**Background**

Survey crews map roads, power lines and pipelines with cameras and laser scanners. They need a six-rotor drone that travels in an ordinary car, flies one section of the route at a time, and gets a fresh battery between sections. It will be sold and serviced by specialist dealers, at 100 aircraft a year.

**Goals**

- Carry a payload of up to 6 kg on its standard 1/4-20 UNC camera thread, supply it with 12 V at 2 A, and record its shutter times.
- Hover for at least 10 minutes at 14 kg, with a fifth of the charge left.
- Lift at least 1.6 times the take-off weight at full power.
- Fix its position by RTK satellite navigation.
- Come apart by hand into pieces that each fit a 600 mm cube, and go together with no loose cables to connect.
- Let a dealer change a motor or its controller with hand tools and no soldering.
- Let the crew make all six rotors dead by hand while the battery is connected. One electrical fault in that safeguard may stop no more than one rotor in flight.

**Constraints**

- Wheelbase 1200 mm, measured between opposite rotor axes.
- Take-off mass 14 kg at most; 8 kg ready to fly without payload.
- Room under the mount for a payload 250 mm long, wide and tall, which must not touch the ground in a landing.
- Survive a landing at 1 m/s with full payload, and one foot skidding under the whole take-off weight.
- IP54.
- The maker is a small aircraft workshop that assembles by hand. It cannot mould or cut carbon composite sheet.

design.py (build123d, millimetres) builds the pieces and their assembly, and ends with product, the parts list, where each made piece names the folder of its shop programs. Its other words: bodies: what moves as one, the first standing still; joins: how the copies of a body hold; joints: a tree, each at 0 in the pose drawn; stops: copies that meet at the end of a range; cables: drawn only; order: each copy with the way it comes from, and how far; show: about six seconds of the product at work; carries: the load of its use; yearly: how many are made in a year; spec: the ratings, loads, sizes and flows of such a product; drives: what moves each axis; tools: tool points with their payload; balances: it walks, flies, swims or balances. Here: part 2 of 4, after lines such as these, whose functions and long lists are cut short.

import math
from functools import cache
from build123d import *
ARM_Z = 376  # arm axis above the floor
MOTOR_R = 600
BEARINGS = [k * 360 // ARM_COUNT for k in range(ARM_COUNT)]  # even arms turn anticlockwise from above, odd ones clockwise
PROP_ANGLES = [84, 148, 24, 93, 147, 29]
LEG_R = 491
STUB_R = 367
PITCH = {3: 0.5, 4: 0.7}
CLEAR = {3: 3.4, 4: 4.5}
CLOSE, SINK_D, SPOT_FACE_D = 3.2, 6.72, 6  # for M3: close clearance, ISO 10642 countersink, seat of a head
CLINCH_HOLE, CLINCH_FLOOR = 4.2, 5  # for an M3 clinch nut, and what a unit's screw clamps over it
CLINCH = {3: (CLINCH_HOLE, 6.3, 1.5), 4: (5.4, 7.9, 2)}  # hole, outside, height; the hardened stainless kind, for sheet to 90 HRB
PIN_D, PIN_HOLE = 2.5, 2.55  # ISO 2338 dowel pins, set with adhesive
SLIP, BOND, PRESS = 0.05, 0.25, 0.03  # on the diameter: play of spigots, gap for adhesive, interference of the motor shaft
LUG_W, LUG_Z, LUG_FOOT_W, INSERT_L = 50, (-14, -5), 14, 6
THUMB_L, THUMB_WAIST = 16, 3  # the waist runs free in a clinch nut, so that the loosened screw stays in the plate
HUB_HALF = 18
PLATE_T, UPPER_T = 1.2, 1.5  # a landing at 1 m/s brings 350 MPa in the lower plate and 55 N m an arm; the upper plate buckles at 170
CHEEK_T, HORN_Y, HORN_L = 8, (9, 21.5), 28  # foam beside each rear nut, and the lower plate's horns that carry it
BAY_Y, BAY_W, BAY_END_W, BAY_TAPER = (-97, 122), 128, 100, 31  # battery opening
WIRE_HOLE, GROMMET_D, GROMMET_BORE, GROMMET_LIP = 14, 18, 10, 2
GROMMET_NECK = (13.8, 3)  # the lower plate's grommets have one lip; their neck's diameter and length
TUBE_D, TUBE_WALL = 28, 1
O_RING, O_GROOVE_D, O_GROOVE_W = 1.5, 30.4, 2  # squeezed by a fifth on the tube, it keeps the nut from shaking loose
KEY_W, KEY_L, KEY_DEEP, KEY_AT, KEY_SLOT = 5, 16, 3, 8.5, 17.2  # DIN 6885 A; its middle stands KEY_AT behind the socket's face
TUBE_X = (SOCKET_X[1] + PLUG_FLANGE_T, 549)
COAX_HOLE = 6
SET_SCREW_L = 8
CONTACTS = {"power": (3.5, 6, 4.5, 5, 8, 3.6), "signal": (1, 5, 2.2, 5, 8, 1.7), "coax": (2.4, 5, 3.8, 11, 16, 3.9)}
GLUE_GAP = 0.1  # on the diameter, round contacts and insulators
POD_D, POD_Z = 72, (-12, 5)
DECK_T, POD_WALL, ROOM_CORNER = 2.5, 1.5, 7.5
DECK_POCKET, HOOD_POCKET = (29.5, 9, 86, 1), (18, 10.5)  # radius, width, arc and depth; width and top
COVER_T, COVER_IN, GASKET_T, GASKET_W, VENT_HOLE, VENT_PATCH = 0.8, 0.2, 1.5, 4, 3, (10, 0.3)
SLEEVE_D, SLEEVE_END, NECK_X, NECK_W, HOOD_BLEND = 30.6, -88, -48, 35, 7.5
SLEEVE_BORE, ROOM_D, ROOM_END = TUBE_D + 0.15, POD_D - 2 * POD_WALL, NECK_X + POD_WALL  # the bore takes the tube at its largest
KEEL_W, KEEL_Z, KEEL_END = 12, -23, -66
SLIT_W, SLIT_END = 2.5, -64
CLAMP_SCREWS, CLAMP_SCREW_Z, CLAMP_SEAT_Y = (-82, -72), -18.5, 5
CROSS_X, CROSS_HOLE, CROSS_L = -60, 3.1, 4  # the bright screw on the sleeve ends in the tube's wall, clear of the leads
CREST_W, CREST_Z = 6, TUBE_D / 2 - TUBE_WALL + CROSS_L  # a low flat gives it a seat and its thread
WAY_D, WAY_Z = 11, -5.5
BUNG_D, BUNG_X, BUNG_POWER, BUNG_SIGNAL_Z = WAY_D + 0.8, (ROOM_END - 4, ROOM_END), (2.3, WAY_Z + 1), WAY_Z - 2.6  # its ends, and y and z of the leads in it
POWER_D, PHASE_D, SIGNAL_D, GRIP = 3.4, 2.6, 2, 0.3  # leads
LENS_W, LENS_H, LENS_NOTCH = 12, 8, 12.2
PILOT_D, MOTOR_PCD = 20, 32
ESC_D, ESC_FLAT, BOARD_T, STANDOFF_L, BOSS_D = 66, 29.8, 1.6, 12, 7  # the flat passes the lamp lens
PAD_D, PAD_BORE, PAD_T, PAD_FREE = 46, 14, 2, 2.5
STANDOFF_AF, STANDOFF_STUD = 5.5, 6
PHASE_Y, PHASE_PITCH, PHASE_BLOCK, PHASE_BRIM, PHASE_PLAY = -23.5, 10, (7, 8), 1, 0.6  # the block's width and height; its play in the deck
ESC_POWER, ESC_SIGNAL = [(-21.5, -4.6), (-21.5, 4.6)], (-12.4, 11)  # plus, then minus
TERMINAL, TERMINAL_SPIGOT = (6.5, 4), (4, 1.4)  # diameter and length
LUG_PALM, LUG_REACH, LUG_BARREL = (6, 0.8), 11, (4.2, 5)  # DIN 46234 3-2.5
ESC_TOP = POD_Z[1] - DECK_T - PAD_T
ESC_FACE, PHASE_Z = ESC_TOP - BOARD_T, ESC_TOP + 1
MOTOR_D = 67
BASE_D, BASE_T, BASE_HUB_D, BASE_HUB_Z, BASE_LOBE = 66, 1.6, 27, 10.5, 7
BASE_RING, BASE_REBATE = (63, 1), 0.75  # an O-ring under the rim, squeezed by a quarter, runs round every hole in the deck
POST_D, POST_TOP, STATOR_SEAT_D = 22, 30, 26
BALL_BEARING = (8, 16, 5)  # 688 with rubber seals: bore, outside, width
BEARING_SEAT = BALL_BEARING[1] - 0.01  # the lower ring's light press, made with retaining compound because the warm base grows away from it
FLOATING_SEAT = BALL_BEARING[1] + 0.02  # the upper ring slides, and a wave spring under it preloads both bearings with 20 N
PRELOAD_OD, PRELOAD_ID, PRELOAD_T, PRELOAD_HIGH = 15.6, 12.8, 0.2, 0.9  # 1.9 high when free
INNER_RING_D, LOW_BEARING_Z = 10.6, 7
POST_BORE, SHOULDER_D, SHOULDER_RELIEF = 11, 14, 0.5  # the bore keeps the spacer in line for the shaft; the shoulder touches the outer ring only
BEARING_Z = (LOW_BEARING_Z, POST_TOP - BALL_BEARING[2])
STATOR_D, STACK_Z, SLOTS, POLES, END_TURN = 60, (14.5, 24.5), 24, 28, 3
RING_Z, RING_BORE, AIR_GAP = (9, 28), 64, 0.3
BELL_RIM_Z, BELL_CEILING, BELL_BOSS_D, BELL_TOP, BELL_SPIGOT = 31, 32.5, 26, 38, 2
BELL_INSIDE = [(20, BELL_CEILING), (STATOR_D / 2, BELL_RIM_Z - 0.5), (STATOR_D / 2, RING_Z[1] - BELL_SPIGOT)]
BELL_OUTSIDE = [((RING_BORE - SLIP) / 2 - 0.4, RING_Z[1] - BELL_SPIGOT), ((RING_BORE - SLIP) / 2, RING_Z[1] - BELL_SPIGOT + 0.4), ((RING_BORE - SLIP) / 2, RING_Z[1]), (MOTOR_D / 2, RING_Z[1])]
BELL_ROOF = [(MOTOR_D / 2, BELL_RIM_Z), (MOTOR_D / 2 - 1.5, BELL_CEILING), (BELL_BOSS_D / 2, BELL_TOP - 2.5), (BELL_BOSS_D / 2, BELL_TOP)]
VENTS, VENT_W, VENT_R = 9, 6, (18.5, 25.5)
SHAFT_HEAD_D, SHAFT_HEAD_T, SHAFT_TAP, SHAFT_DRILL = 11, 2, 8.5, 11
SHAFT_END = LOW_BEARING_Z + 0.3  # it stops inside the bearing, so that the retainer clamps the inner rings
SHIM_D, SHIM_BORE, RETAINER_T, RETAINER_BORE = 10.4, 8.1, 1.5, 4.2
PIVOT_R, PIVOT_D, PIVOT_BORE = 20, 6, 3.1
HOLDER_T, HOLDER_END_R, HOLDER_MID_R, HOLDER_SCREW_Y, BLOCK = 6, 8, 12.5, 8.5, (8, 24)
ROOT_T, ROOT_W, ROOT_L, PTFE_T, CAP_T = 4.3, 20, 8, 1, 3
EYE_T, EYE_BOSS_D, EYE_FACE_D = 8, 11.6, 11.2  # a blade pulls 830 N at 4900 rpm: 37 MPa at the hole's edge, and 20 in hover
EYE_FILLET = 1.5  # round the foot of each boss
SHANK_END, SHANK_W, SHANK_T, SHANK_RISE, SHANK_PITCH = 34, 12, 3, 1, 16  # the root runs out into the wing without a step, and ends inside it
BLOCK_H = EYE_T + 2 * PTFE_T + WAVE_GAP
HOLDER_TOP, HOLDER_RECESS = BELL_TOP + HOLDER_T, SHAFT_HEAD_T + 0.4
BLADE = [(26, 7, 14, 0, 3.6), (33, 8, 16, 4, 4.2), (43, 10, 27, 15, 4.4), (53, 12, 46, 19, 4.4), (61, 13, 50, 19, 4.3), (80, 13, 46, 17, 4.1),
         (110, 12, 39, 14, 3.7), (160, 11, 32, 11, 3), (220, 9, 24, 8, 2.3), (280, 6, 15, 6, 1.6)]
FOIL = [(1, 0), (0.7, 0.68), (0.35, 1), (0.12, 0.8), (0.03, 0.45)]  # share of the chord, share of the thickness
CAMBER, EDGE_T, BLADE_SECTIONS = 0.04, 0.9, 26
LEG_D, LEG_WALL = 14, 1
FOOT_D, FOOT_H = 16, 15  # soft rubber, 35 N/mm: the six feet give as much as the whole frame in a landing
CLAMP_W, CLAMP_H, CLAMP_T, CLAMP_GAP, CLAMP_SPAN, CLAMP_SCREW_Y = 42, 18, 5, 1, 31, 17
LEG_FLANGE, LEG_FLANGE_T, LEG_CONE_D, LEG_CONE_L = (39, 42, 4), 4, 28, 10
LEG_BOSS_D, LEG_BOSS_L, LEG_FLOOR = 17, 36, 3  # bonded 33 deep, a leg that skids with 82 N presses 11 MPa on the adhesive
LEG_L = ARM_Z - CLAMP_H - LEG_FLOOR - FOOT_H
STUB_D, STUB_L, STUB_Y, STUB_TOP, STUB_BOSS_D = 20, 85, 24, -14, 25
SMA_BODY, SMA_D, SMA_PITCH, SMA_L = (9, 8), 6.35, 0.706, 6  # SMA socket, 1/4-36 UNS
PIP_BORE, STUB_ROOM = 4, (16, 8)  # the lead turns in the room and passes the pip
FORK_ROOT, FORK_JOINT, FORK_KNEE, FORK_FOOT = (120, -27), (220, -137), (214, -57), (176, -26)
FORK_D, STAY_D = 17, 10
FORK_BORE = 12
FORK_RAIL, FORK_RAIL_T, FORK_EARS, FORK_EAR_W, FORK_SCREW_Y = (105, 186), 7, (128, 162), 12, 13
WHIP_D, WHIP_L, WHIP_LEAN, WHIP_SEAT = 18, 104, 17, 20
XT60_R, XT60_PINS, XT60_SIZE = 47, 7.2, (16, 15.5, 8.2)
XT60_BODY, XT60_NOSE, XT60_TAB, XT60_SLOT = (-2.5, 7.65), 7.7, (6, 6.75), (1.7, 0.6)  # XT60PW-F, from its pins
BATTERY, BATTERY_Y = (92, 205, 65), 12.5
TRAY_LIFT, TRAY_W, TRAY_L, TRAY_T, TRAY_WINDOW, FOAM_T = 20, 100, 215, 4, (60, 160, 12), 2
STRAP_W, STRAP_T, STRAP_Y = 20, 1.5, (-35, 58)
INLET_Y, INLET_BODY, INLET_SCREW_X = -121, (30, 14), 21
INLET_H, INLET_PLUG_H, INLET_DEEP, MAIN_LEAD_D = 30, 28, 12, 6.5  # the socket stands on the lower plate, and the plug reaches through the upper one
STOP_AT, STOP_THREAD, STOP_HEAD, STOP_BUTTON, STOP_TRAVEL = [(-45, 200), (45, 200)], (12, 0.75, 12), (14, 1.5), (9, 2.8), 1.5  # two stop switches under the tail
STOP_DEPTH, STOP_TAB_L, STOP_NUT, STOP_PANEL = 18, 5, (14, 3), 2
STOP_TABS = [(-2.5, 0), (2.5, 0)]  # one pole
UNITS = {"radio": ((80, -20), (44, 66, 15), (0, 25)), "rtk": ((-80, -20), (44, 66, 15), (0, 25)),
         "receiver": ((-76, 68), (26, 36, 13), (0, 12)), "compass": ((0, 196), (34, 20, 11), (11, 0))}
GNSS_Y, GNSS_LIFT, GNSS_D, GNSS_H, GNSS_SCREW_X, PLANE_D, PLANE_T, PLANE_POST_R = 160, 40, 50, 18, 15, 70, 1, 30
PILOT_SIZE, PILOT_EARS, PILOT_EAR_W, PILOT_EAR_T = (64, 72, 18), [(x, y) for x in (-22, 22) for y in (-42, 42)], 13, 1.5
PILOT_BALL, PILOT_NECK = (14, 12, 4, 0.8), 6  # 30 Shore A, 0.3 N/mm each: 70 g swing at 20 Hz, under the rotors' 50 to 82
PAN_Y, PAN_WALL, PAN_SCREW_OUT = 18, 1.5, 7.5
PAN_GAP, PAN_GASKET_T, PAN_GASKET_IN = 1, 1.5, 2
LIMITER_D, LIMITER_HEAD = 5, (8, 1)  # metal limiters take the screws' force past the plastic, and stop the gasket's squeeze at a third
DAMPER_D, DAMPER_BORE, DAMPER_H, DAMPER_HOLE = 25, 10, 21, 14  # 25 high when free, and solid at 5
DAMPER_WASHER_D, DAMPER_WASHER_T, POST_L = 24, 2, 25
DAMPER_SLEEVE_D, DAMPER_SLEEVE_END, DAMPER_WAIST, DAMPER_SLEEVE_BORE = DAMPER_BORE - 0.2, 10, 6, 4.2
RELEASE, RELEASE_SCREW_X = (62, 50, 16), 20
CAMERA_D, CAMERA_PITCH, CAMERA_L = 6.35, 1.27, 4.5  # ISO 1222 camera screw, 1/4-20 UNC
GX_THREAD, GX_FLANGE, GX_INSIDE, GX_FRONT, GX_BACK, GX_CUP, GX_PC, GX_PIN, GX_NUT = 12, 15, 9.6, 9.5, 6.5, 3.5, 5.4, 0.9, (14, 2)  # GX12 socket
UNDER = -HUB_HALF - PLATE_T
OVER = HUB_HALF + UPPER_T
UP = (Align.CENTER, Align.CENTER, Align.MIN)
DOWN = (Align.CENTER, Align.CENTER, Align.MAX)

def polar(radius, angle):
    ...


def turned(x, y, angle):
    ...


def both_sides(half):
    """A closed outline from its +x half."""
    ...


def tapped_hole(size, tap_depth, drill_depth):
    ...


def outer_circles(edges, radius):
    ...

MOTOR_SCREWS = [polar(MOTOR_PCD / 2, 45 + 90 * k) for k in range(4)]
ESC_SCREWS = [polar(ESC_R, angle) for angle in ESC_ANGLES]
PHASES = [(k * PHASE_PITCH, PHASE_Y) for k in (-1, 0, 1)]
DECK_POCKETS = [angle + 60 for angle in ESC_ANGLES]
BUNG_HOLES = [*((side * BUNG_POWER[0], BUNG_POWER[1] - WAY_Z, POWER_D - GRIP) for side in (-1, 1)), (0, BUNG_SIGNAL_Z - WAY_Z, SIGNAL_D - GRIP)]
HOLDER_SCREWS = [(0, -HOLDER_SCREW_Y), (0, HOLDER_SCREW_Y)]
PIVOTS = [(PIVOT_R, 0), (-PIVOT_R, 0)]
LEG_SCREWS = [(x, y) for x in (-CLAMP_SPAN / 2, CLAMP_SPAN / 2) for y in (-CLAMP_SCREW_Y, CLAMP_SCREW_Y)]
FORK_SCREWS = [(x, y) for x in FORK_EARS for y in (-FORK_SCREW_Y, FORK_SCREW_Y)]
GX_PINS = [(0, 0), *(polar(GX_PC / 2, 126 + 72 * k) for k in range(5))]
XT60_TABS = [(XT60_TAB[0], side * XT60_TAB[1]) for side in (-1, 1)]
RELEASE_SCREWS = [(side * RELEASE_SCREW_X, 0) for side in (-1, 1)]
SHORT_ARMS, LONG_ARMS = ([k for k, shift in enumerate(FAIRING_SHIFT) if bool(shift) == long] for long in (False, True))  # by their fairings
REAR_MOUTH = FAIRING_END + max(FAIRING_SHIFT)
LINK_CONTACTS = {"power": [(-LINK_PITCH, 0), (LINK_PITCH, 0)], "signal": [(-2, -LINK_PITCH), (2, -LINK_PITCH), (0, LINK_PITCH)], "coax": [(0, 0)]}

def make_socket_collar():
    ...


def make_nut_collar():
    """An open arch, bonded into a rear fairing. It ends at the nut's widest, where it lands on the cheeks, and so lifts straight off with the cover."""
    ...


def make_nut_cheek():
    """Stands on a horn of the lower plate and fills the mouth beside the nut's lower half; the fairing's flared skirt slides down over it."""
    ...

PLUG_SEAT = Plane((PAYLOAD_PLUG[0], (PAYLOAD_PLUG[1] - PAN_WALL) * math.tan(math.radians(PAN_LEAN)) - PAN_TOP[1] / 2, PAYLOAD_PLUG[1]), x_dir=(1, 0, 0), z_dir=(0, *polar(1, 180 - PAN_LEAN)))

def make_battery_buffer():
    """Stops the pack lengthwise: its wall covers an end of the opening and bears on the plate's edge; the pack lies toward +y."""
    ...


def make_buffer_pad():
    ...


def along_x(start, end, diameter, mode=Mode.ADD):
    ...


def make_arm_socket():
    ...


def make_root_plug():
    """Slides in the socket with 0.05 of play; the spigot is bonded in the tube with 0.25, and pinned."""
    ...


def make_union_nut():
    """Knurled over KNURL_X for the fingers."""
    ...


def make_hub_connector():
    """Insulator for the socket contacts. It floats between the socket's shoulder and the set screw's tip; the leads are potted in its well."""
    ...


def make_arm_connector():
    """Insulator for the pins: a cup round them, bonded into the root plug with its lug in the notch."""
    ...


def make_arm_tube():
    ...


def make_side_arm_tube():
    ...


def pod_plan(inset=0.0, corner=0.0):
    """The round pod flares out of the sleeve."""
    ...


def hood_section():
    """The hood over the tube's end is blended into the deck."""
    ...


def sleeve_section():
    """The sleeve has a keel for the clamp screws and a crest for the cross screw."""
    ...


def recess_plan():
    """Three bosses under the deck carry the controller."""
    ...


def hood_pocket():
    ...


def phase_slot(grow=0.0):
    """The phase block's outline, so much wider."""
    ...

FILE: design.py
def make_motor_seat():
    bottom, deck = POD_Z
    pod_r, ceiling = POD_D / 2, deck - DECK_T
    plan, room, recess = Pos(0, 0, bottom) * pod_plan(), Pos(0, 0, bottom) * pod_plan(POD_WALL, ROOM_CORNER), Pos(0, 0, ESC_TOP) * recess_plan()
    hollow, slot, (radius, width, arc, deep) = hood_pocket(), phase_slot(PHASE_PLAY), DECK_POCKET
    arch, sleeve = Plane.YZ.offset(NECK_X) * hood_section(), Plane.YZ.offset(SLEEVE_END) * sleeve_section()
    with BuildPart() as seat:
        extrude(arch, amount=-pod_r - NECK_X, dir=(1, 0, 0))
        extrude(plan, amount=POD_D, dir=(0, 0, 1), mode=Mode.INTERSECT)
        extrude(plan, amount=deck - bottom, dir=(0, 0, 1))
        extrude(sleeve, amount=NECK_X - SLEEVE_END, dir=(1, 0, 0))
        with Locations((KEEL_END, 0, -SLEEVE_D / 2 - 0.1)):  # the keel ends behind its screws
            Box(POD_D, POD_D, SLEEVE_D, align=(Align.MIN, Align.CENTER, Align.MAX), mode=Mode.SUBTRACT)
        along_x(SLEEVE_END, TUBE_X[1] - MOTOR_R, SLEEVE_BORE, Mode.SUBTRACT)
        chamfer(outer_circles(seat.edges(), SLEEVE_BORE / 2).sort_by(Axis.X)[0], 0.5)
        with Locations((0, 0, WAY_Z)):
            along_x(SLEEVE_END, ROOM_END, WAY_D, Mode.SUBTRACT)
        # Slit, clamp screws and cross screw
        with BuildSketch():
            with Locations((SLEEVE_END, 0)):
                SlotCenterToCenter(2 * (SLIT_END - SLEEVE_END), SLIT_W)
        extrude(amount=KEEL_Z, mode=Mode.SUBTRACT)
        with Locations(Plane.ZX), Locations(*[(CLAMP_SCREW_Z, x) for x in CLAMP_SCREWS]):
            Cylinder(1.5, SLEEVE_D, mode=Mode.SUBTRACT)
            Cylinder(CLEAR[3] / 2, SLEEVE_D, align=UP, mode=Mode.SUBTRACT)
            with Locations((0, 0, CLAMP_SEAT_Y)):
                Cylinder(SPOT_FACE_D / 2, SLEEVE_D, align=UP, mode=Mode.SUBTRACT)
        with Locations((CROSS_X, 0, 0)):
            Cylinder(1.5, CREST_Z, align=UP, mode=Mode.SUBTRACT)
        # Room for the controller and its leads, pockets, and the notch for the lamp lens
        extrude(room, amount=ESC_TOP - bottom, dir=(0, 0, 1), mode=Mode.SUBTRACT)
        extrude(recess, amount=PAD_T, dir=(0, 0, 1), mode=Mode.SUBTRACT)
        extrude(hollow, amount=HOOD_POCKET[1], dir=(0, 0, 1), mode=Mode.SUBTRACT)
        with BuildSketch(Plane.XY.offset(ceiling)):
            for angle in DECK_POCKETS:
                SlotArc(Edge.make_circle(radius, start_angle=angle - arc / 2, end_angle=angle + arc / 2), width)
        extrude(amount=deep, mode=Mode.SUBTRACT)
        with Locations((pod_r, 0, bottom)):
            Box(LENS_W, LENS_NOTCH, LENS_H, align=UP, mode=Mode.SUBTRACT)
        # Deck: pilot, motor screws, phase block, standoffs; the motor's base covers them all
        Hole(PILOT_D / 2)
        with Locations(Pos(0, 0, ceiling) * Rot(180, 0, 0)), Locations(*MOTOR_SCREWS):
            CounterSinkHole(CLEAR[3] / 2, SINK_D / 2, counter_sink_angle=90)
        extrude(slot, amount=deck, dir=(0, 0, 1), mode=Mode.SUBTRACT)
        with Locations(*ESC_SCREWS):
            Hole(1.5)
    return seat.part


def make_seat_cover():
    """The room breathes through the hole in its middle, behind a membrane that keeps water out."""
    outline = pod_plan(COVER_IN, 2)
    with BuildPart() as cover:
        extrude(outline, amount=COVER_T, dir=(0, 0, -1))
        Hole(VENT_HOLE / 2)
        with Locations(*ESC_SCREWS):
            Hole(CLEAR[3] / 2)
    return cover.part


def make_seat_gasket():
    """Self-adhesive closed-cell foam, squeezed by a quarter between the cover and the pod's rim."""
    outside, inside = pod_plan(COVER_IN, 2), pod_plan(GASKET_W, ROOM_CORNER)
    with BuildPart() as gasket:
        extrude(outside, amount=GASKET_T, dir=(0, 0, 1))
        extrude(inside, amount=GASKET_T, dir=(0, 0, 1), mode=Mode.SUBTRACT)
    return gasket.part


def make_lead_bung():
    """Seals the way from the tube, and grips the three leads, which go through it bare end first and are soldered to the arm's pins."""
    with BuildPart() as bung:
        Cylinder(BUNG_D / 2, BUNG_X[1] - BUNG_X[0], align=UP)
        for x, y, diameter in BUNG_HOLES:
            with Locations((x, y)):
                Hole(diameter / 2)
    return bung.part


def make_lamp_lens():
    with BuildPart() as lens:
        with BuildSketch():
            Circle(POD_D / 2)
            Rectangle(POD_D, LENS_W, align=(Align.MIN, Align.CENTER), mode=Mode.INTERSECT)
            with BuildSketch(mode=Mode.PRIVATE) as ears:  # they lie against the wall inside
                Circle(ROOM_D / 2 - 0.1)
                Rectangle(POD_D, LENS_W + 6, align=(Align.MIN, Align.CENTER), mode=Mode.INTERSECT)
            add(ears.sketch)
            Rectangle(2 * ESC_FLAT + 0.4, POD_D, mode=Mode.SUBTRACT)
        extrude(amount=LENS_H)
    return lens.part


def make_thermal_pad():
    """It sticks to the controller and comes away with it, baring the motor screws; the deck squeezes it by a fifth."""
    with BuildPart() as pad:
        with BuildSketch():
            Circle(PAD_D / 2)
            split(bisect_by=Plane.ZX.offset(PHASE_Y + PHASE_BLOCK[0] / 2 + 0.5))
            Circle(PAD_BORE / 2, mode=Mode.SUBTRACT)
        extrude(amount=PAD_FREE)
    return pad.part


def make_speed_controller():
    """It hangs under the deck with its parts downward, so its y is the seat's -y."""
    with BuildPart() as board:
        Cylinder(ESC_D / 2, BOARD_T, align=UP)
        split(bisect_by=Plane.YZ.offset(ESC_FLAT), keep=Keep.BOTTOM)
        with Locations(*[(x, -y) for x, y in ESC_SCREWS]):
            Hole(CLOSE / 2)
        for points, diameter in ((ESC_POWER, TERMINAL_SPIGOT[0]), (PHASES, CONTACTS["power"][2])):
            with Locations(*[(x, -y) for x, y in points]):
                Hole((diameter + GLUE_GAP) / 2)
    return board.part


def make_phase_block():
    """Insulator for the motor's three pins, about the motor's axis. It is potted in the base with pins and leads, and its brim stands above any water there."""
    body, brim, foot = Pos(0, 0, PHASE_Z) * phase_slot(), Pos(0, 0, POD_Z[1] + BASE_T) * phase_slot(2 * PHASE_BRIM), POD_Z[1] + BASE_T - PHASE_Z
    with BuildPart() as block:
        extrude(body, amount=foot, dir=(0, 0, 1))
        extrude(brim, amount=PHASE_BLOCK[1] - foot, dir=(0, 0, 1))
        with Locations(*[Pos(x, y, PHASE_Z) * Rot(180, 0, 0) for x, y in PHASES]):
            CounterBoreHole(PHASE_D / 2 + GLUE_GAP, (CONTACTS["power"][2] + GLUE_GAP) / 2, CONTACTS["power"][3])
    return block.part


def base_hub():
    """A lobe for each motor screw."""
    with BuildSketch() as hub:
        Circle(BASE_HUB_D / 2)
        for turn in (45, 135):
            SlotCenterToCenter(MOTOR_PCD, BASE_LOBE, rotation=turn)
        fillet(hub.vertices().filter_by(lambda v: abs(math.hypot(v.X, v.Y) - BASE_HUB_D / 2) < 1e-3 and abs(v.Y) > 1), 3.2)
    return hub.sketch


def make_motor_base():
    """Its foot is a closed lid over the seat's deck: rain that comes through the bell runs off the rim. The motor screws are sealed by their thread locker."""
    deck, seat, floating = POD_Z[1], BEARING_SEAT / 2, FLOATING_SEAT / 2
    shoulder, spring_seat = LOW_BEARING_Z + BALL_BEARING[2], BEARING_Z[1] - PRELOAD_HIGH
    hub, slot = Pos(0, 0, deck) * base_hub(), Pos(0, 0, deck) * phase_slot(2 * GLUE_GAP)
    with BuildPart() as base:
        extrude(hub, amount=BASE_HUB_Z - deck, dir=(0, 0, 1))
        Hole(STATOR_SEAT_D / 2)
        with BuildSketch(Plane.XZ):
            with BuildLine():
                Polyline((POST_BORE / 2, shoulder + SHOULDER_RELIEF), (SHOULDER_D / 2, shoulder + SHOULDER_RELIEF), (SHOULDER_D / 2, shoulder), (seat, shoulder), (seat, deck - 2),
                         ((PILOT_D - SLIP) / 2, deck - 2), ((PILOT_D - SLIP) / 2, deck), (BASE_RING[0] / 2, deck), (BASE_RING[0] / 2, deck + BASE_REBATE), (BASE_D / 2, deck + BASE_REBATE),
                         (BASE_D / 2, deck + BASE_T), (STATOR_SEAT_D / 2, deck + BASE_T), (STATOR_SEAT_D / 2, STACK_Z[0]), ((POST_D - SLIP) / 2, STACK_Z[0]),
                         ((POST_D - SLIP) / 2, POST_TOP), (floating, POST_TOP), (floating, spring_seat), (POST_BORE / 2, spring_seat), close=True)
            make_face()
        revolve(axis=Axis.Z)
        ends = base.edges().filter_by(GeomType.CIRCLE).group_by(Axis.Z)
        chamfer(ends[0] + ends[-1], 0.4)
        extrude(slot, amount=BASE_T, dir=(0, 0, 1), mode=Mode.SUBTRACT)
        with Locations(*MOTOR_SCREWS):
            Hole(1.5)
    return base.part


def make_bell():
    """With shaft and magnet ring in, each rotor is balanced to G2.5 by dabs of epoxy putty inside the bell's rim and the ring's skirt; the putty is not drawn."""
    with BuildPart() as bell:
        with BuildSketch(Plane.XZ):
            with BuildLine():
                Polyline((0, BELL_CEILING), *BELL_INSIDE, *BELL_OUTSIDE, *BELL_ROOF, (0, BELL_TOP), close=True)
            make_face()
        revolve(axis=Axis.Z)
        Hole(BALL_BEARING[0] / 2)
        chamfer(outer_circles(bell.edges(), BALL_BEARING[0] / 2).sort_by(Axis.Z)[-1], 0.5)
        with BuildSketch(Plane.XY.offset(BELL_TOP)):
            with PolarLocations(sum(VENT_R) / 2, VENTS):
                SlotCenterToCenter(VENT_R[1] - VENT_R[0], VENT_W)
        extrude(amount=RING_Z[1] - BELL_TOP, mode=Mode.SUBTRACT)
        with Locations(*HOLDER_SCREWS):
            Hole(1.5)
    return bell.part


def make_motor_shaft():
    """The press fit only centres the bell, which the end screw clamps between the head and the shim; the head centres the propeller."""
    journal = BALL_BEARING[0] / 2
    with BuildPart() as shaft:
        with BuildSketch(Plane.XZ):
            with BuildLine():
                Polyline((0, SHAFT_END), (journal, SHAFT_END), (journal, BELL_CEILING), (journal + PRESS / 2, BELL_CEILING), (journal + PRESS / 2, BELL_TOP),
                         ((SHAFT_HEAD_D - SLIP) / 2, BELL_TOP), ((SHAFT_HEAD_D - SLIP) / 2, BELL_TOP + SHAFT_HEAD_T), (0, BELL_TOP + SHAFT_HEAD_T), close=True)
            make_face()
        revolve(axis=Axis.Z)
        ends = shaft.edges().filter_by(GeomType.CIRCLE).group_by(Axis.Z)
        chamfer(ends[0] + ends[-1], 0.4)
        with Locations(Pos(0, 0, SHAFT_END) * Rot(180, 0, 0)):
            tapped_hole(4, SHAFT_TAP, SHAFT_DRILL)
    return shaft.part


def make_rotor_shim():
    """Bonded on the shaft, between the bell and the upper bearing's inner ring."""
    with BuildPart() as shim:
        Cylinder(SHIM_D / 2, BELL_CEILING - POST_TOP, align=UP)
        Hole(SHIM_BORE / 2)
    return shim.part


def make_bearing_spacer():
    """Between the two inner rings, which the shaft screw clamps solid; the wave spring takes up the scatter of its length."""
    with BuildPart() as spacer:
        Cylinder(SHIM_D / 2, BEARING_Z[1] - BEARING_Z[0] - BALL_BEARING[2], align=UP)
        Hole(SHIM_BORE / 2)
    return spacer.part


def make_retainer():
    """Carries the thrust to the lower bearing's inner ring."""
    with BuildPart() as washer:
        Cylinder(SHIM_D / 2, RETAINER_T, align=UP)
        Hole(RETAINER_BORE / 2)
    return washer.part


def make_stator():
    """Bought wound and varnished: 24 teeth, each with its coil drawn as a block."""
    low, high = STACK_Z
    with BuildPart() as stator:
        with BuildSketch(Plane.XY.offset(low)):
            Circle(STATOR_D / 2)
            with PolarLocations(STATOR_D / 2 - 4, SLOTS, 180 / SLOTS):
                Rectangle(12, 1.4, mode=Mode.SUBTRACT)
            Circle(POST_D / 2, mode=Mode.SUBTRACT)
        extrude(amount=high - low)
        with Locations((0, 0, (low + high) / 2)), PolarLocations(STATOR_D / 2 - 6.5, SLOTS):
            Box(8, 3.6, high - low + 2 * END_TURN)
    return stator.part


def make_magnet_ring():
    """Bought: a steel ring with 28 magnets bonded in."""
    with BuildPart() as ring:
        with BuildSketch(Plane.XY.offset(STACK_Z[0] - 0.5)):
            Circle(RING_BORE / 2)
            Circle(STATOR_D / 2 + AIR_GAP, mode=Mode.SUBTRACT)
            with PolarLocations(RING_BORE / 2, POLES):
                Rectangle(6, 1.4, mode=Mode.SUBTRACT)
        extrude(amount=STACK_Z[1] - STACK_Z[0] + 1)
        with BuildSketch(Plane.XY.offset(RING_Z[0])):
            Circle(MOTOR_D / 2)
            Circle(RING_BORE / 2, mode=Mode.SUBTRACT)
        extrude(amount=RING_Z[1] - RING_Z[0])
    return ring.part


# ======== Propeller

def holder_outline():
    angle = math.degrees(math.acos((HOLDER_MID_R - HOLDER_END_R) / PIVOT_R))
    (mid_x, mid_y), (end_x, end_y) = polar(HOLDER_MID_R, angle), polar(HOLDER_END_R, angle)
    with BuildSketch() as outline:
        Circle(HOLDER_MID_R)
        with Locations(*PIVOTS):
            Circle(HOLDER_END_R)
        Polygon(*both_sides([(mid_x, -mid_y), (PIVOT_R + end_x, -end_y), (PIVOT_R + end_x, end_y), (mid_x, mid_y)]), align=None)
    return outline.sketch


def make_blade_holder():
    outline = holder_outline()
    with BuildPart() as holder:
        extrude(outline, amount=HOLDER_T)
        with BuildSketch(Plane.XY.offset(HOLDER_T)):
            SlotOverall(BLOCK[1], BLOCK[0], rotation=90)
        extrude(amount=BLOCK_H)
        Cylinder(SHAFT_HEAD_D / 2, HOLDER_RECESS, align=UP, mode=Mode.SUBTRACT)  # sits on the shaft's head
        chamfer(outer_circles(holder.edges(), SHAFT_HEAD_D / 2).sort_by(Axis.Z)[0], 0.4)
        with Locations(*HOLDER_SCREWS):
            Hole(CLOSE / 2)
        with Locations(*PIVOTS):
            Hole(1.5)
    return holder.part


def make_holder_cap():
    outline = holder_outline()
    with BuildPart() as cap:
        extrude(outline, amount=CAP_T)
        with Locations(*HOLDER_SCREWS, *PIVOTS):
            Hole(CLOSE / 2)
    return cap.part


def make_pivot_sleeve():
    """The blade swings on it; the pivot screw clamps it solid between cap and holder."""
    with BuildPart() as sleeve:
        Cylinder(PIVOT_D / 2, BLOCK_H, align=UP)
        Hole(PIVOT_BORE / 2)
    return sleeve.part


def blade_rows():
    """BLADE at finer steps, on curves that never overshoot its rows: a loft through uneven sections bulges."""
    rates = [[(v - u) / (b[0] - a[0]) for u, v in zip(a, b)] for a, b in zip(BLADE, BLADE[1:])]
    slopes = [rates[0], *([2 * p * q / (p + q) if p * q > 0 else 0 for p, q in zip(a, b)] for a, b in zip(rates, rates[1:])), rates[-1]]
    rows = []
    for step in range(BLADE_SECTIONS):
        radius = BLADE[0][0] + (BLADE[-1][0] - BLADE[0][0]) * (step / (BLADE_SECTIONS - 1)) ** 1.3
        k = max(j for j in range(len(BLADE) - 1) if BLADE[j][0] <= radius)
        h = BLADE[k + 1][0] - BLADE[k][0]
        t = (radius - BLADE[k][0]) / h
        rows.append([(1 + 2 * t) * (1 - t) ** 2 * a + t * (1 - t) ** 2 * h * p + t * t * (3 - 2 * t) * b + t * t * (t - 1) * h * q
                     for a, b, p, q in zip(BLADE[k], BLADE[k + 1], slopes[k], slopes[k + 1])])
    return rows


def foil_point(row, share, height):
    """A point of a section: a share of the chord behind the leading edge, so high over the camber line."""
    radius, lead, chord, pitch, _ = row
    rise = 4 * CAMBER * chord * share * (1 - share) * min(pitch / 6, 1)
    return Vector(radius - PIVOT_R, *turned(lead - share * chord, height + rise, pitch))


def foil(row):
    upper, lower = ([foil_point(row, share, side * max(full * row[4], EDGE_T) / 2) for share, full in FOIL] for side in (1, -1))
    points = [*upper, foil_point(row, 0, 0), *reversed(lower)]
    return Wire([Edge.make_spline(points, parameters=[0, 30, 60, 80, 90, 97, 104, 114, 134, 164, 194]), Edge.make_line(points[-1], points[0])])


def make_blade_ccw():
    """About its pivot. Blades are weighed and paired within 0.05 g, and each propeller is balanced to G6.3 by sanding the heavy blade."""
    wing = Solid.make_loft([foil(row) for row in blade_rows()])
    with BuildPart() as blade:
        with BuildSketch():
            with Locations((ROOT_L / 2, 0)):
                SlotCenterToCenter(ROOT_L, ROOT_W)
        extrude(amount=ROOT_T / 2, both=True)
        split(bisect_by=Plane.YZ.offset(ROOT_L), keep=Keep.BOTTOM)
        with Locations(Pos(0, 0, ROOT_T / 2), Rot(180, 0, 0) * Pos(0, 0, ROOT_T / 2)):
            Cone(EYE_BOSS_D / 2, EYE_FACE_D / 2, (EYE_T - ROOT_T) / 2, align=UP)
        fillet(outer_circles(blade.edges(), EYE_BOSS_D / 2), EYE_FILLET)
        Hole(PIVOT_D / 2 + 0.1)
        with BuildSketch(Plane.YZ.offset(ROOT_L)):
            Rectangle(ROOT_W, ROOT_T)
        with BuildSketch(Plane.YZ.offset(SHANK_END)):  # pitched as the wing is, with upright sides that leave the mould
            slope = math.tan(math.radians(SHANK_PITCH))
            corners = [(across * SHANK_W / 2, up * SHANK_T / 2) for across, up in ((-1, -1), (1, -1), (1, 1), (-1, 1))]
            Polygon(*[(y, SHANK_RISE + z + y * slope) for y, z in corners], align=None)
        loft(ruled=True)
        add(wing)
    return blade.part


def make_blade_cw():
    other_hand = make_blade_ccw()
    with BuildPart() as blade:
        mirror(other_hand, Plane.XZ)
    return blade.part


# ======== Legs and aerials

def make_leg_clamp():
    """Half a tube clamp; the gap between two halves lets the screws squeeze the arm."""
    with BuildPart() as clamp:
        with BuildSketch() as face:
            with Locations((0, CLAMP_GAP / 2)):
                Rectangle(CLAMP_W, CLAMP_H - CLAMP_GAP / 2, align=(Align.CENTER, Align.MIN))
            fillet(face.vertices(), 1)
            Circle(TUBE_D / 2, mode=Mode.SUBTRACT)
        extrude(amount=CLAMP_T)
        with Locations(Plane.ZX), Locations((CLAMP_T / 2, -CLAMP_SCREW_Y), (CLAMP_T / 2, CLAMP_SCREW_Y)):
            Hole(CLOSE / 2)
    return clamp.part


def make_leg_saddle():
    """The clamp's lower half: its pin enters the arm, sets the leg upright and keeps it so in a skid."""
    half = make_leg_clamp()
    with BuildPart() as saddle:
        add(half)
        with Locations(Plane.ZX * Pos(CLAMP_T / 2, 0)):
            Hole(PIN_HOLE / 2)
    return saddle.part


def make_leg_socket():
    with BuildPart() as socket:
        with BuildSketch():
            RectangleRounded(*LEG_FLANGE)
        extrude(amount=-LEG_FLANGE_T)
        with Locations((0, 0, -LEG_FLANGE_T)):
            Cone(LEG_BOSS_D / 2, LEG_CONE_D / 2, LEG_CONE_L, align=DOWN)
        Cylinder(LEG_BOSS_D / 2, LEG_BOSS_L, align=DOWN)
        with Locations((0, 0, -LEG_FLOOR)):
            Cylinder((LEG_D + BOND) / 2, LEG_BOSS_L, align=DOWN, mode=Mode.SUBTRACT)  # the leg is bonded in
        chamfer(socket.edges().group_by(Axis.Z)[0], 0.5)
        with Locations(*LEG_SCREWS):
            Hole(1.5)
    return socket.part


def make_leg():
    """Bought: plain carbon tube, cut to length."""
    with BuildPart() as leg:
        Cylinder(LEG_D / 2, LEG_L, align=UP)
        Hole(LEG_D / 2 - LEG_WALL)
    return leg.part


def make_foot():
    with BuildPart() as foot:
        Cylinder(FOOT_D / 2, FOOT_H, align=UP)
        fillet(foot.edges().sort_by(Axis.Z)[0], 2)
        Cylinder(LEG_D / 2 - LEG_WALL - 0.3, FOOT_H + 12, align=UP)
        with Locations(*[(0, 0, FOOT_H + 3 * k) for k in (1, 2, 3)]):  # ribs, 0.6 tight in the leg
            Cylinder(LEG_D / 2 - LEG_WALL + 0.3, 1.5)
        chamfer(foot.edges().sort_by(Axis.Z)[-1], 1)
    return foot.part


def make_stub_holder():
    """A saddle bonded behind the side arm; its hollow pip enters the tube and passes the coaxial lead."""
    with BuildPart() as holder:
        with BuildSketch(Plane.YZ):
            Circle(TUBE_D / 2 + 2.6)
            Polygon((0, 0), (0, -TUBE_D), (TUBE_D, -TUBE_D), (TUBE_D, TUBE_D), align=None, mode=Mode.INTERSECT)
        extrude(amount=STUB_BOSS_D / 2 - 0.5, both=True)
        with Locations((0, STUB_Y, STUB_TOP)):
            Cylinder(STUB_BOSS_D / 2, 20, align=UP)
        along_x(-STUB_BOSS_D, STUB_BOSS_D, TUBE_D + 0.2, Mode.SUBTRACT)
        with Locations(Plane.ZX.offset(TUBE_D / 2 - 2)):
            Cylinder(COAX_HOLE / 2 - 0.2, 4, align=UP)
            Cylinder(PIP_BORE / 2, STUB_Y / 2, align=UP, mode=Mode.SUBTRACT)
        with Locations((0, STUB_Y, STUB_TOP)):
            Cylinder(SMA_BODY[0] / 2 + 0.15, -STUB_TOP, align=UP, mode=Mode.SUBTRACT)
        with Locations((0, STUB_Y, 0)):
            Cylinder(STUB_ROOM[0] / 2, STUB_ROOM[1], mode=Mode.SUBTRACT)
    return holder.part

def make_aerial(diameter, length):
    """Bought: a dipole in a plastic sleeve, which screws onto an SMA socket until its end face bears."""
    with BuildPart() as aerial:
        Cylinder(diameter / 2, length, align=DOWN)
        fillet(aerial.edges().sort_by(Axis.Z)[0], 3)
        Hole(SMA_D / 2, SMA_L + 1)
    return aerial.part


def make_aerial_socket():
    """Bought with its lead, which is threaded first and then gets its contact or plug."""
    with BuildPart() as socket:
        Cylinder(SMA_BODY[0] / 2, SMA_BODY[1], align=UP)
        Cylinder(SMA_D / 2, SMA_L, align=DOWN)
        chamfer([socket.edges().sort_by(Axis.Z)[end] for end in (0, -1)], 0.4)
    return socket.part


def strut(start, end, diameter, mode=Mode.ADD):
    """A round bar between two points (x, z)."""
    run = Vector(end[0] - start[0], 0, end[1] - start[1])
    with Locations(Plane((start[0], 0, start[1]), x_dir=(0, 1, 0), z_dir=run)):
        Cylinder(diameter / 2, run.length, align=UP, mode=mode)


WHIP_PLACE = Pos(FORK_JOINT[0], 0, FORK_JOINT[1]) * Rot(0, -WHIP_LEAN, 0) * Pos(0, 0, -WHIP_SEAT)
FORK_SLOPE = (FORK_JOINT[0] - FORK_ROOT[0]) / (FORK_ROOT[1] - FORK_JOINT[1])
FORK_TOP = (FORK_ROOT[0] - 20 * FORK_SLOPE, FORK_ROOT[1] + 20)


def make_aerial_fork():
    """Holds the video aerial clear of the frame; the lead runs inside its main strut."""
    with BuildPart() as fork:
        strut(FORK_TOP, FORK_JOINT, FORK_D)
        strut(FORK_FOOT, FORK_KNEE, STAY_D)
        strut(FORK_KNEE, FORK_JOINT, STAY_D)
        with Locations((FORK_KNEE[0], 0, FORK_KNEE[1])):
            Sphere(STAY_D / 2 + 0.5)
        with Locations((FORK_JOINT[0], 0, FORK_JOINT[1])):
            Sphere(WHIP_D / 2 + 0.8)
        with Locations(WHIP_PLACE):
            Cylinder(WHIP_D / 2, WHIP_SEAT, align=UP)
        with Locations((FORK_RAIL[0], 0, UNDER)):
            Box(FORK_RAIL[1] - FORK_RAIL[0], FORK_D - 3, FORK_RAIL_T, align=(Align.MIN, Align.CENTER, Align.MAX))
            Box(200, 200, 200, align=(Align.MIN, Align.CENTER, Align.MAX), mode=Mode.INTERSECT)
        with BuildSketch(Plane.XY.offset(UNDER)):  # ears, clear of the struts for a key from below
            with Locations(*[(x, 0) for x in FORK_EARS]):
                SlotCenterToCenter(2 * FORK_SCREW_Y, FORK_EAR_W, rotation=90)
        extrude(amount=-FORK_RAIL_T)
        strut(FORK_TOP, FORK_JOINT, FORK_BORE, Mode.SUBTRACT)
        with Locations((FORK_JOINT[0], 0, FORK_JOINT[1])):
            Sphere(FORK_BORE / 2 + 0.5, mode=Mode.SUBTRACT)
        with Locations(WHIP_PLACE):
            Cylinder(3.5, WHIP_SEAT, align=UP, mode=Mode.SUBTRACT)
            Cylinder(SMA_BODY[0] / 2 + 0.15, SMA_BODY[1] + 1, align=UP, mode=Mode.SUBTRACT)
        with Locations(*FORK_SCREWS):
            Hole(CLEAR[3] / 2)
    return fork.part


def make_damper_sleeve():
    """The payload bolt clamps it solid, so that each of its two springs is nipped by 4. Its ends keep them in line over the whole travel, and its waist swings free in the plate."""
    length, step = PLATE_T + 2 * DAMPER_H, (DAMPER_SLEEVE_D - DAMPER_WAIST) / 2
    half = [(DAMPER_SLEEVE_BORE / 2, 0), (DAMPER_SLEEVE_D / 2, 0), (DAMPER_SLEEVE_D / 2, DAMPER_SLEEVE_END - step), (DAMPER_WAIST / 2, DAMPER_SLEEVE_END)]
    with BuildPart() as sleeve:
        with BuildSketch(Plane.XZ):
            Polygon(*half, *[(r, length - z) for r, z in reversed(half)], align=None)
        revolve(axis=Axis.Z)
    return sleeve.part


def make_damper_washer():
    with BuildPart() as washer:
        Cylinder(DAMPER_WASHER_D / 2, DAMPER_WASHER_T, align=UP)
        Hole(CLEAR[4] / 2)
    return washer.part


# ======== Bought units

def make_battery():
    with BuildPart() as pack:
        Box(*BATTERY, align=UP)
        fillet(pack.edges(), 4)
    return pack.part


def make_strap():
    height = TRAY_T + FOAM_T + BATTERY[2]
    with BuildPart() as strap:
        with BuildSketch(Plane.XZ):
            with Locations((0, height / 2)):
                RectangleRounded(BATTERY[0] + 2 * STRAP_T, height + 2 * STRAP_T, 3)
                Rectangle(BATTERY[0], height, mode=Mode.SUBTRACT)
        extrude(amount=STRAP_W / 2, both=True)
    return strap.part


def make_cased_unit(size, screw, tapped=False):
    """A small case with two sunk holes for screws from above, or else two M3 threads underneath."""
    with BuildPart() as unit:
        with BuildSketch():
            RectangleRounded(*size[:2], 3)
        extrude(amount=size[2])
        chamfer(unit.edges().group_by(Axis.Z)[-1], 1)
        with Locations((*screw, size[2]), (-screw[0], -screw[1], size[2])):
            if tapped:
                with Locations((0, 0, -size[2])):
                    Cylinder(1.5, 6, align=UP, mode=Mode.SUBTRACT)
            else:
                CounterBoreHole(CLEAR[3] / 2, 3.1, size[2] - CLINCH_FLOOR)
    return unit.part


def make_satellite_aerial():
    with BuildPart() as aerial:
        Cylinder(GNSS_D / 2, GNSS_H, align=UP)
        fillet(aerial.edges().sort_by(Axis.Z)[-1], 8)
        with Locations((GNSS_SCREW_X, 0), (-GNSS_SCREW_X, 0)):
            Cylinder(1.5, 6, align=UP, mode=Mode.SUBTRACT)
    return aerial.part


def make_autopilot():
    with BuildPart() as pilot:
        with BuildSketch():
            RectangleRounded(*PILOT_SIZE[:2], 5)
        extrude(amount=-PILOT_SIZE[2])
        chamfer(pilot.edges().group_by(Axis.Z)[0], 2)
        with BuildSketch():
            with Locations(*[(x, 0) for x, _ in PILOT_EARS[::2]]):
                SlotCenterToCenter(2 * PILOT_EARS[-1][1], PILOT_EAR_W, rotation=90)
        extrude(amount=-PILOT_EAR_T)
        with Locations(*PILOT_EARS):
            Hole(PILOT_NECK / 2)
    return pilot.part


def ball_section(diameter, height, corner, wall):
    """Half the section of a hollow rubber ball that stands on y = 0."""
    with BuildSketch() as shell:
        with Locations((0, height / 2)):
            RectangleRounded(diameter, height, corner)
            RectangleRounded(diameter - 2 * wall, height - 2 * wall, corner - wall, mode=Mode.SUBTRACT)
        split(bisect_by=Plane.YZ)
    return shell.sketch


def make_autopilot_damper():
    """It hangs from the plate; a neck with a head at each end snaps into plate and ear."""
    shell, height = Plane.XZ * ball_section(*PILOT_BALL), PILOT_BALL[1]
    with BuildPart() as damper:
        revolve(shell, axis=Axis.Z)
        for end, sheet in ((Pos(0, 0, height), PLATE_T), (Rot(180, 0, 0), PILOT_EAR_T)):
            with Locations(end):
                Cylinder(PILOT_NECK / 2, sheet, align=UP)
                with Locations((0, 0, sheet)):
                    Cone(PILOT_NECK / 2 + 1, PILOT_NECK / 2 - 0.3, 1.8, align=UP)
        Hole(PILOT_NECK / 2 - 1.2)
    return damper.part


def make_payload_damper():
    """One is bonded on the plate and one under it; the upper one, which the load always presses, shuts the plate's hole against rain. Drawn at its fitted height."""
    with BuildPart() as damper:
        Cylinder(DAMPER_D / 2, DAMPER_H, align=UP)
        Hole(DAMPER_BORE / 2)
    return damper.part


def make_quick_release():
    """Arca-Swiss clamp with its shoe, whose captive 1/4-20 UNC screw goes into the camera's socket."""
    width, length, height = RELEASE
    with BuildPart() as clamp:
        with BuildSketch():
            RectangleRounded(width, length, 5)
        extrude(amount=-height + 4)
        with BuildSketch():
            RectangleRounded(38, length - 6, 3)
        extrude(amount=-height)
        with Locations((0, 0, 6 - height)):
            along_x(width / 2, width / 2 + 14, 11)
        with Locations(*RELEASE_SCREWS):
            Hole(2, 9)
        with Locations((0, 0, -height)):
            Cylinder(CAMERA_D / 2, CAMERA_L, align=DOWN)
        chamfer(clamp.edges().sort_by(Axis.Z)[0], 0.6)
    return clamp.part


def make_battery_socket():
    """It comes soldered to the distribution board by two leads, which leave its back."""
    with BuildPart() as socket:
        with BuildSketch():
            SlotCenterToCenter(2 * INLET_SCREW_X, INLET_BODY[1])
        extrude(amount=CLINCH_FLOOR)
        with BuildSketch():
            RectangleRounded(*INLET_BODY, 3)
        extrude(amount=INLET_H)
        with BuildSketch(Plane.XY.offset(INLET_H)):
            RectangleRounded(INLET_BODY[0] - 3, INLET_BODY[1] - 3, 2)
        extrude(amount=-INLET_DEEP, mode=Mode.SUBTRACT)
        with Locations((INLET_SCREW_X, 0), (-INLET_SCREW_X, 0)):
            Hole(CLEAR[3] / 2)
    return socket.part


def make_battery_plug():
    with BuildPart() as plug:
        with BuildSketch():
            RectangleRounded(*INLET_BODY, 3)
        extrude(amount=INLET_PLUG_H)
        chamfer(plug.edges().group_by(Axis.Z)[-1], 1.5)
        with BuildSketch():
            RectangleRounded(INLET_BODY[0] - 3, INLET_BODY[1] - 3, 2)
        extrude(amount=0.5 - INLET_DEEP)
    return plug.part


def xt60_key():
    """The XT60's section, keyed by two bevelled corners."""
    with BuildSketch(Plane.YZ) as key:
        Rectangle(XT60_SIZE[1] - 2, XT60_SIZE[2] - 2)
        chamfer(key.vertices().group_by(Axis.X)[0], 2)
    return key.sketch


def make_xt60_socket():
    """About the middle between its pins, on the board's face; the nose points to +x, and two tabs hold it down."""
    (back, front), (_, width, height) = XT60_BODY, XT60_SIZE
    nose = Pos(front, 0, height / 2) * xt60_key()
    with BuildPart() as socket:
        with Locations((back, 0, 0)):
            Box(front - back, width, height, align=(Align.MIN, Align.CENTER, Align.MIN))
        extrude(nose, amount=XT60_NOSE, dir=(1, 0, 0))
        with Locations((0, XT60_PINS / 2), (0, -XT60_PINS / 2)):
            Cylinder(1.25, 2.8, align=DOWN)
        with Locations(*XT60_TABS):
            Box(1.2, 0.4, 2.8, align=DOWN)
    return socket.part


def make_xt60_plug():
    mouth = xt60_key()
    with BuildPart() as plug:
        Box(*XT60_SIZE, align=(Align.MIN, Align.CENTER, Align.CENTER))
        chamfer(plug.edges().filter_by(Axis.X), 1)
        extrude(mouth, amount=XT60_NOSE + 0.3, dir=(1, 0, 0), mode=Mode.SUBTRACT)
    return plug.part


@cache
def make_contact_pin(kind):
    """Its body stands on z = 0 and the sprung pin points down; the solder cup is left out."""
    pin, pin_l, body, body_l, _, _ = CONTACTS[kind]
    with BuildPart() as contact:
        Cylinder(pin / 2, pin_l, align=DOWN)
        chamfer(contact.edges().sort_by(Axis.Z)[0], pin / 4)
        Cylinder(body / 2, body_l, align=UP)
    return contact.part


@cache
def make_contact_socket(kind):
    """Its mouth lies at z = 0 and looks up."""
    pin, pin_l, body, _, length, _ = CONTACTS[kind]
    with BuildPart() as contact:
        Cylinder(body / 2, length, align=DOWN)
        CounterSinkHole(pin / 2, body / 2 - 0.15, pin_l, counter_sink_angle=90)
    return contact.part


def make_power_terminal():
    """It stands on the board's face at z = 0, with its spigot soldered in a plated hole."""
    with BuildPart() as terminal:
        Cylinder(TERMINAL[0] / 2, TERMINAL[1], align=UP)
        Cylinder(TERMINAL_SPIGOT[0] / 2, TERMINAL_SPIGOT[1], align=DOWN)
        Hole(1.5)
    return terminal.part


def make_power_lug():
    """Crimped on a lead that comes from -x."""
    (width, thick), (barrel, barrel_l) = LUG_PALM, LUG_BARREL
    with BuildPart() as lug:
        with BuildSketch():
            Circle(width / 2)
            Rectangle(LUG_REACH - barrel_l + 1, barrel / 2, align=(Align.MAX, Align.CENTER))
            Circle(CLOSE / 2, mode=Mode.SUBTRACT)
        extrude(amount=thick)
        with Locations((0, 0, barrel / 2 + 0.1)):
            along_x(-LUG_REACH, barrel_l - LUG_REACH, barrel)
            along_x(-LUG_REACH, barrel_l - LUG_REACH, barrel - 2 * thick, Mode.SUBTRACT)
    return lug.part


def make_pan_limiter():
    """Its head lies on the flange at z = 0, and its end bears on the lower plate."""
    with BuildPart() as limiter:
        Cylinder(LIMITER_D / 2, PAN_WALL + PAN_GAP, align=UP)
        Cylinder(LIMITER_HEAD[0] / 2, LIMITER_HEAD[1], align=DOWN)
        Hole(CLEAR[3] / 2)
    return limiter.part


def make_vent_patch():
    with BuildPart() as patch:
        Cylinder(VENT_PATCH[0] / 2, VENT_PATCH[1], align=UP)
    return patch.part


def make_stop_switch():
    """Panel push button; the panel lies behind its head at z = 0."""
    with BuildPart() as body:
        Cylinder(STOP_HEAD[0] / 2, STOP_HEAD[1], align=UP)
        chamfer(body.edges().sort_by(Axis.Z)[-1], 0.8)
        Cylinder(STOP_THREAD[0] / 2, STOP_THREAD[2], align=DOWN)
        Cylinder(STOP_THREAD[0] / 2 - 1, STOP_DEPTH, align=DOWN)
        with Locations(*[(x, y, -STOP_DEPTH) for x, y in STOP_TABS]):
            Box(0.5, 2.2, STOP_TAB_L, align=DOWN)
        with Locations((0, 0, STOP_HEAD[1])):
            Hole(STOP_BUTTON[0] / 2 + 0.1, STOP_BUTTON[1] + STOP_TRAVEL - 0.2)
    return body.part


def make_stop_button():
    with BuildPart() as button:
        with Locations((0, 0, STOP_HEAD[1] + 0.3)):
            Cylinder(STOP_BUTTON[0] / 2, STOP_BUTTON[1], align=DOWN)
        fillet(button.edges().sort_by(Axis.Z)[-1], 0.25)
    return button.part


def make_stop_nut():
    with BuildPart() as nut:
        with BuildSketch(Plane.XY.offset(-STOP_PANEL)):
            RegularPolygon(STOP_NUT[0] / 2, 6, major_radius=False)
            Circle(STOP_THREAD[0] / 2 + 0.04, mode=Mode.SUBTRACT)
        extrude(amount=-STOP_NUT[1])
    return nut.part


def make_payload_socket():
    """GX12 panel socket; the panel lies on its flange at z = 0."""
    with BuildPart() as shell:
        Cylinder(GX_THREAD / 2, GX_BACK, align=DOWN)
        Cylinder(GX_FLANGE / 2, 2, align=DOWN)
        Cylinder(GX_THREAD / 2, GX_FRONT, align=UP)
        chamfer(shell.faces().sort_by(Axis.Z)[-1].edges(), 0.4)
        Hole(GX_INSIDE / 2)
        with Locations((0, GX_INSIDE / 2, 0)):  # the slot for the plug's key
            Box(2.2, 1.2, GX_FRONT + 1, align=UP, mode=Mode.SUBTRACT)
    return shell.part


def make_payload_socket_insert():
    with BuildPart() as insert:
        with BuildSketch(Plane.XY.offset(-GX_BACK)):
            Circle(GX_INSIDE / 2)
            with Locations(*GX_PINS):
                Circle(GX_PIN / 2 + 0.03, mode=Mode.SUBTRACT)
        extrude(amount=GX_BACK + 1)
    return insert.part


def make_payload_socket_pins():
    with BuildPart() as pins:
        with BuildSketch(Plane.XY.offset(-GX_BACK - GX_CUP)):
            with Locations(*GX_PINS):
                Circle(GX_PIN / 2)
        extrude(amount=GX_CUP + GX_BACK + GX_FRONT - 2)
        chamfer(pins.faces().group_by(Axis.Z)[-1].edges(), 0.2 * GX_PIN)
        with BuildSketch(Plane.XY.offset(-GX_BACK - GX_CUP)):  # hollow ends for the solder
            with Locations(*GX_PINS):
                Circle(0.32 * GX_PIN)
        extrude(amount=GX_CUP - 0.5, mode=Mode.SUBTRACT)
    return pins.part


def make_payload_socket_nut():
    with BuildPart() as nut:
        with BuildSketch(Plane.XY.offset(GX_NUT[1])):
            RegularPolygon(GX_NUT[0] / 2, 6, major_radius=False)
            Circle(GX_THREAD / 2 + 0.04, mode=Mode.SUBTRACT)
        extrude(amount=GX_NUT[1])
    return nut.part


# ======== Standard parts

@cache
def make_screw(kind, size, length):
    """ISO 7380 button, ISO 4762 cap or ISO 10642 countersunk socket screw."""
    head, high, key = {("ISO7380", 3): (5.7, 1.65, 2), ("ISO7380", 4): (7.6, 2.2, 2.5), ("ISO4762", 3): (5.5, 3, 2.5), ("ISO4762", 4): (7, 4, 3), ("ISO10642", 3): (6.72, 0, 2)}[kind, size]
    with BuildPart() as screw:
        Cylinder(size / 2, length, align=DOWN)
        chamfer(screw.edges().sort_by(Axis.Z)[0], 0.12 * size)
        if kind == "ISO10642":
            Cone(size / 2, head / 2, (head - size) / 2, align=DOWN)
        else:
            Cylinder(head / 2, high, align=UP)
            fillet(screw.edges().sort_by(Axis.Z)[-1], 0.85 * high if kind == "ISO7380" else 0.3)
        with BuildSketch(Plane.XY.offset(high)):
            RegularPolygon(key / 2, 6, major_radius=False)
        extrude(amount=-0.4 * size, mode=Mode.SUBTRACT)
    return screw.part


@cache
def make_sleeve(outside, bore, length):
    """Washers, spacers and bearing rings."""
    with BuildPart() as sleeve:
        Cylinder(outside / 2, length, align=UP)
        Hole(bore / 2)
    return sleeve.part


@cache
def make_insert(size, length):
    with BuildPart() as insert:
        Cylinder(size / 2 + 0.5, length, align=DOWN)
        Hole(size / 2)
    return insert.part


def make_clinch_nut(size):
    hole, outside, height = CLINCH[size]
    with BuildPart() as nut:
        Cylinder(outside / 2, height, align=UP)
        Cylinder(hole / 2, 0.9, align=DOWN)
        Hole(size / 2)
    return nut.part


@cache
def make_dowel_pin(length):
    with BuildPart() as pin:
        Cylinder(PIN_D / 2, length, align=UP)
        chamfer(pin.edges().filter_by(GeomType.CIRCLE), 0.1 * PIN_D)
    return pin.part


def make_set_screw():
    with BuildPart() as screw:
        Cylinder(1.5, SET_SCREW_L, align=DOWN)
        chamfer(screw.edges().sort_by(Axis.Z)[0], 0.36)
        with BuildSketch():
            RegularPolygon(0.75, 6, major_radius=False)
        extrude(amount=-2, mode=Mode.SUBTRACT)
    return screw.part


def make_preload_spring():
    """Three waves, at their working height."""
    wave = (PRELOAD_HIGH - PRELOAD_T) / 2
    rims = [Edge.make_spline([(*polar(diameter / 2, angle), wave + polar(wave, 3 * angle)[0]) for angle in range(0, 360, 10)], periodic=True) for diameter in (PRELOAD_ID, PRELOAD_OD)]
    underside = Face.make_surface_from_curves(*rims)
    with BuildPart() as spring:
        extrude(underside, amount=PRELOAD_T, dir=(0, 0, 1))
    return spring.part


def make_grommet(panel):
    with BuildPart() as grommet:
        with Locations((0, 0, GROMMET_LIP / 2), (0, 0, -panel - GROMMET_LIP / 2)):
            Cylinder(GROMMET_D / 2, GROMMET_LIP)
        fillet(grommet.edges().filter_by(GeomType.CIRCLE), 0.4 * GROMMET_LIP)
        Cylinder(WIRE_HOLE / 2, panel, align=DOWN)
        Hole(GROMMET_BORE / 2)
        fillet(outer_circles(grommet.edges(), GROMMET_BORE / 2), 0.2 * GROMMET_LIP)
    return grommet.part


def make_lower_grommet():
    """Its one lip is bonded on the lower plate, and its neck lines the hole."""
    with BuildPart() as grommet:
        Cylinder(GROMMET_D / 2, GROMMET_LIP, align=UP)
        fillet(grommet.edges().sort_by(Axis.Z)[-1], 0.4 * GROMMET_LIP)
        Cylinder(GROMMET_NECK[0] / 2, GROMMET_NECK[1], align=DOWN)
        Hole(GROMMET_BORE / 2)
    return grommet.part


def make_o_ring(bore, cord):
    with BuildPart() as ring:
        Torus((bore + cord) / 2, cord / 2)
    return ring.part


def make_standoff():
    with BuildPart() as standoff:
        Cylinder(0.59 * STANDOFF_AF, STANDOFF_L, align=UP)
        chamfer(standoff.edges().filter_by(GeomType.CIRCLE), 0.08 * STANDOFF_AF)  # turned ends, which cut the hexagon's corners
        with BuildSketch():
            RegularPolygon(STANDOFF_AF / 2, 6, major_radius=False, rotation=30)
        extrude(amount=STANDOFF_L, mode=Mode.INTERSECT)
        with Locations((0, 0, STANDOFF_L)):
            Cylinder(1.5, STANDOFF_STUD, align=DOWN, mode=Mode.SUBTRACT)
        Cylinder(1.5 - 0.65 * PITCH[3], 1.5 * PITCH[3], align=DOWN)  # undercut
        with Locations((0, 0, -1.5 * PITCH[3])):
            Cylinder(1.5, STANDOFF_STUD - 1.5 * PITCH[3], align=DOWN)
        chamfer(standoff.edges().group_by(Axis.Z)[0], 0.6 * PITCH[3])
    return standoff.part


def make_thumb_screw():
    with BuildPart() as screw:
        with Locations((0, 0, 6)):
            Cylinder(8, 3.5, align=UP)
        chamfer(screw.edges().filter_by(GeomType.CIRCLE), 0.4)
        Cylinder(4, 6, align=UP)
        Cylinder(THUMB_WAIST / 2, THUMB_L, align=DOWN)
        with Locations((0, 0, -THUMB_L)):
            Cylinder(2, INSERT_L, align=UP)
        chamfer(screw.edges().sort_by(Axis.Z)[0], 0.5)
    return screw.part


def make_key():
    with BuildPart() as key:
        with BuildSketch():
            SlotOverall(KEY_L, KEY_W)
        extrude(amount=KEY_W)
        chamfer(key.edges().filter_by(Plane.XY), 0.25)
    return key.part


# ======== Places

HUB = Pos(0, 0, ARM_Z)
FLIP = Rot(180, 0, 0)
ARMS = [HUB * Rot(0, 0, bearing) for bearing in BEARINGS]
ROOTS = [arm * FLIP if k % 2 else arm for k, arm in enumerate(ARMS)]  # clockwise arms have their key underneath, so that no arm enters a socket of the other hand
MOTORS = [arm * Pos(MOTOR_R, 0, 0) for arm in ARMS]
ROTORS = [motor * Rot(0, 0, angle - bearing) for motor, angle, bearing in zip(MOTORS, PROP_ANGLES, BEARINGS)]
BLADES = [[rotor * Rot(0, 0, turn) * Pos(PIVOT_R, 0, HOLDER_TOP) for turn in (0, 180)] for rotor in ROTORS]
HINGES = [place for pair in BLADES for place in pair]
LEGS = [arm * Pos(LEG_R, 0, 0) for arm in ARMS]
ACROSS = Plane.YZ.location  # turns a flat piece square to the arm
AERIALS = [*(HUB * Pos(side * STUB_R, STUB_Y, STUB_TOP) for side in (1, -1)), HUB * WHIP_PLACE]
STUBS = [HUB * Pos(side * STUB_R, 0, 0) for side in (1, -1)]
UNIT_PLACES = {name: HUB * Pos(*middle, OVER) for name, (middle, _, _) in UNITS.items()}
PLANE_Z = OVER + GNSS_LIFT
PILOT_Z = UNDER - PILOT_BALL[1]
PAN_Z = UNDER - PAN_GAP
PAN = Pos(0, PAN_Y, PAN_Z) * FLIP
PLUG_PLACE = PAN * PLUG_SEAT.location * Pos(0, 0, -PAN_WALL)
PAYLOAD_SOCKET = HUB * PLUG_PLACE
STOP_PLACES = [HUB * Pos(x, y, UNDER) * FLIP for x, y in STOP_AT]
BUFFERS = [HUB * Pos(0, edge, OVER) * Rot(0, 0, turn) for edge, turn in zip(BAY_Y, (0, 180))]
INLET_TOP = INLET_H - HUB_HALF
SIDE_ARMS = (0, 3)
CHEEKS = [ARMS[k] * Pos(REAR_MOUTH - CHEEK_T / 2, 0, 0) * Rot(0, 0, turn) * ACROSS for k in LONG_ARMS for turn in (0, 180)]


def spots(frames, points, z, turn=Location()):
    """A place at each point of each frame."""
    return [frame * Pos(x, y, z) * turn for frame in frames for x, y in points]


def contacts(kind, x):
    """The places of one kind of contact in the arms' roots."""
    return spots([root * Pos(x, 0, 0) * ACROSS for k, root in enumerate(ROOTS) if kind != "coax" or k in SIDE_ARMS], LINK_CONTACTS[kind], 0)


CENTRE = [(0, 0)]

if __name__ == "__main__":
    arm_socket, root_plug, union_nut, key, arm_tube, side_arm_tube = make_arm_socket(), make_root_plug(), make_union_nut(), make_key(), make_arm_tube(), make_side_arm_tube()
    o_ring, socket_collar, nut_collar, nut_cheek, lead_bung = make_o_ring(TUBE_D, O_RING), make_socket_collar(), make_nut_collar(), make_nut_cheek(), make_lead_bung()
    lower_grommet, upper_grommet, battery_buffer, buffer_pad = make_lower_grommet(), make_grommet(UPPER_T), make_battery_buffer(), make_buffer_pad()
    hub_connector, arm_connector, set_screw, preload_spring = make_hub_connector(), make_arm_connector(), make_set_screw(), make_preload_spring()
    motor_seat, seat_cover, seat_gasket, lamp_lens = make_motor_seat(), make_seat_cover(), make_seat_gasket(), make_lamp_lens()
    thermal_pad, speed_controller, standoff, vent_patch = make_thermal_pad(), make_speed_controller(), make_standoff(), make_vent_patch()
    power_terminal, power_lug, phase_block, base_ring = make_power_terminal(), make_power_lug(), make_phase_block(), make_o_ring(*BASE_RING)
    motor_base, stator, magnet_ring, bell = make_motor_base(), make_stator(), make_magnet_ring(), make_bell()
    motor_shaft, rotor_shim, bearing_spacer, retainer = make_motor_shaft(), make_rotor_shim(), make_bearing_spacer(), make_retainer()
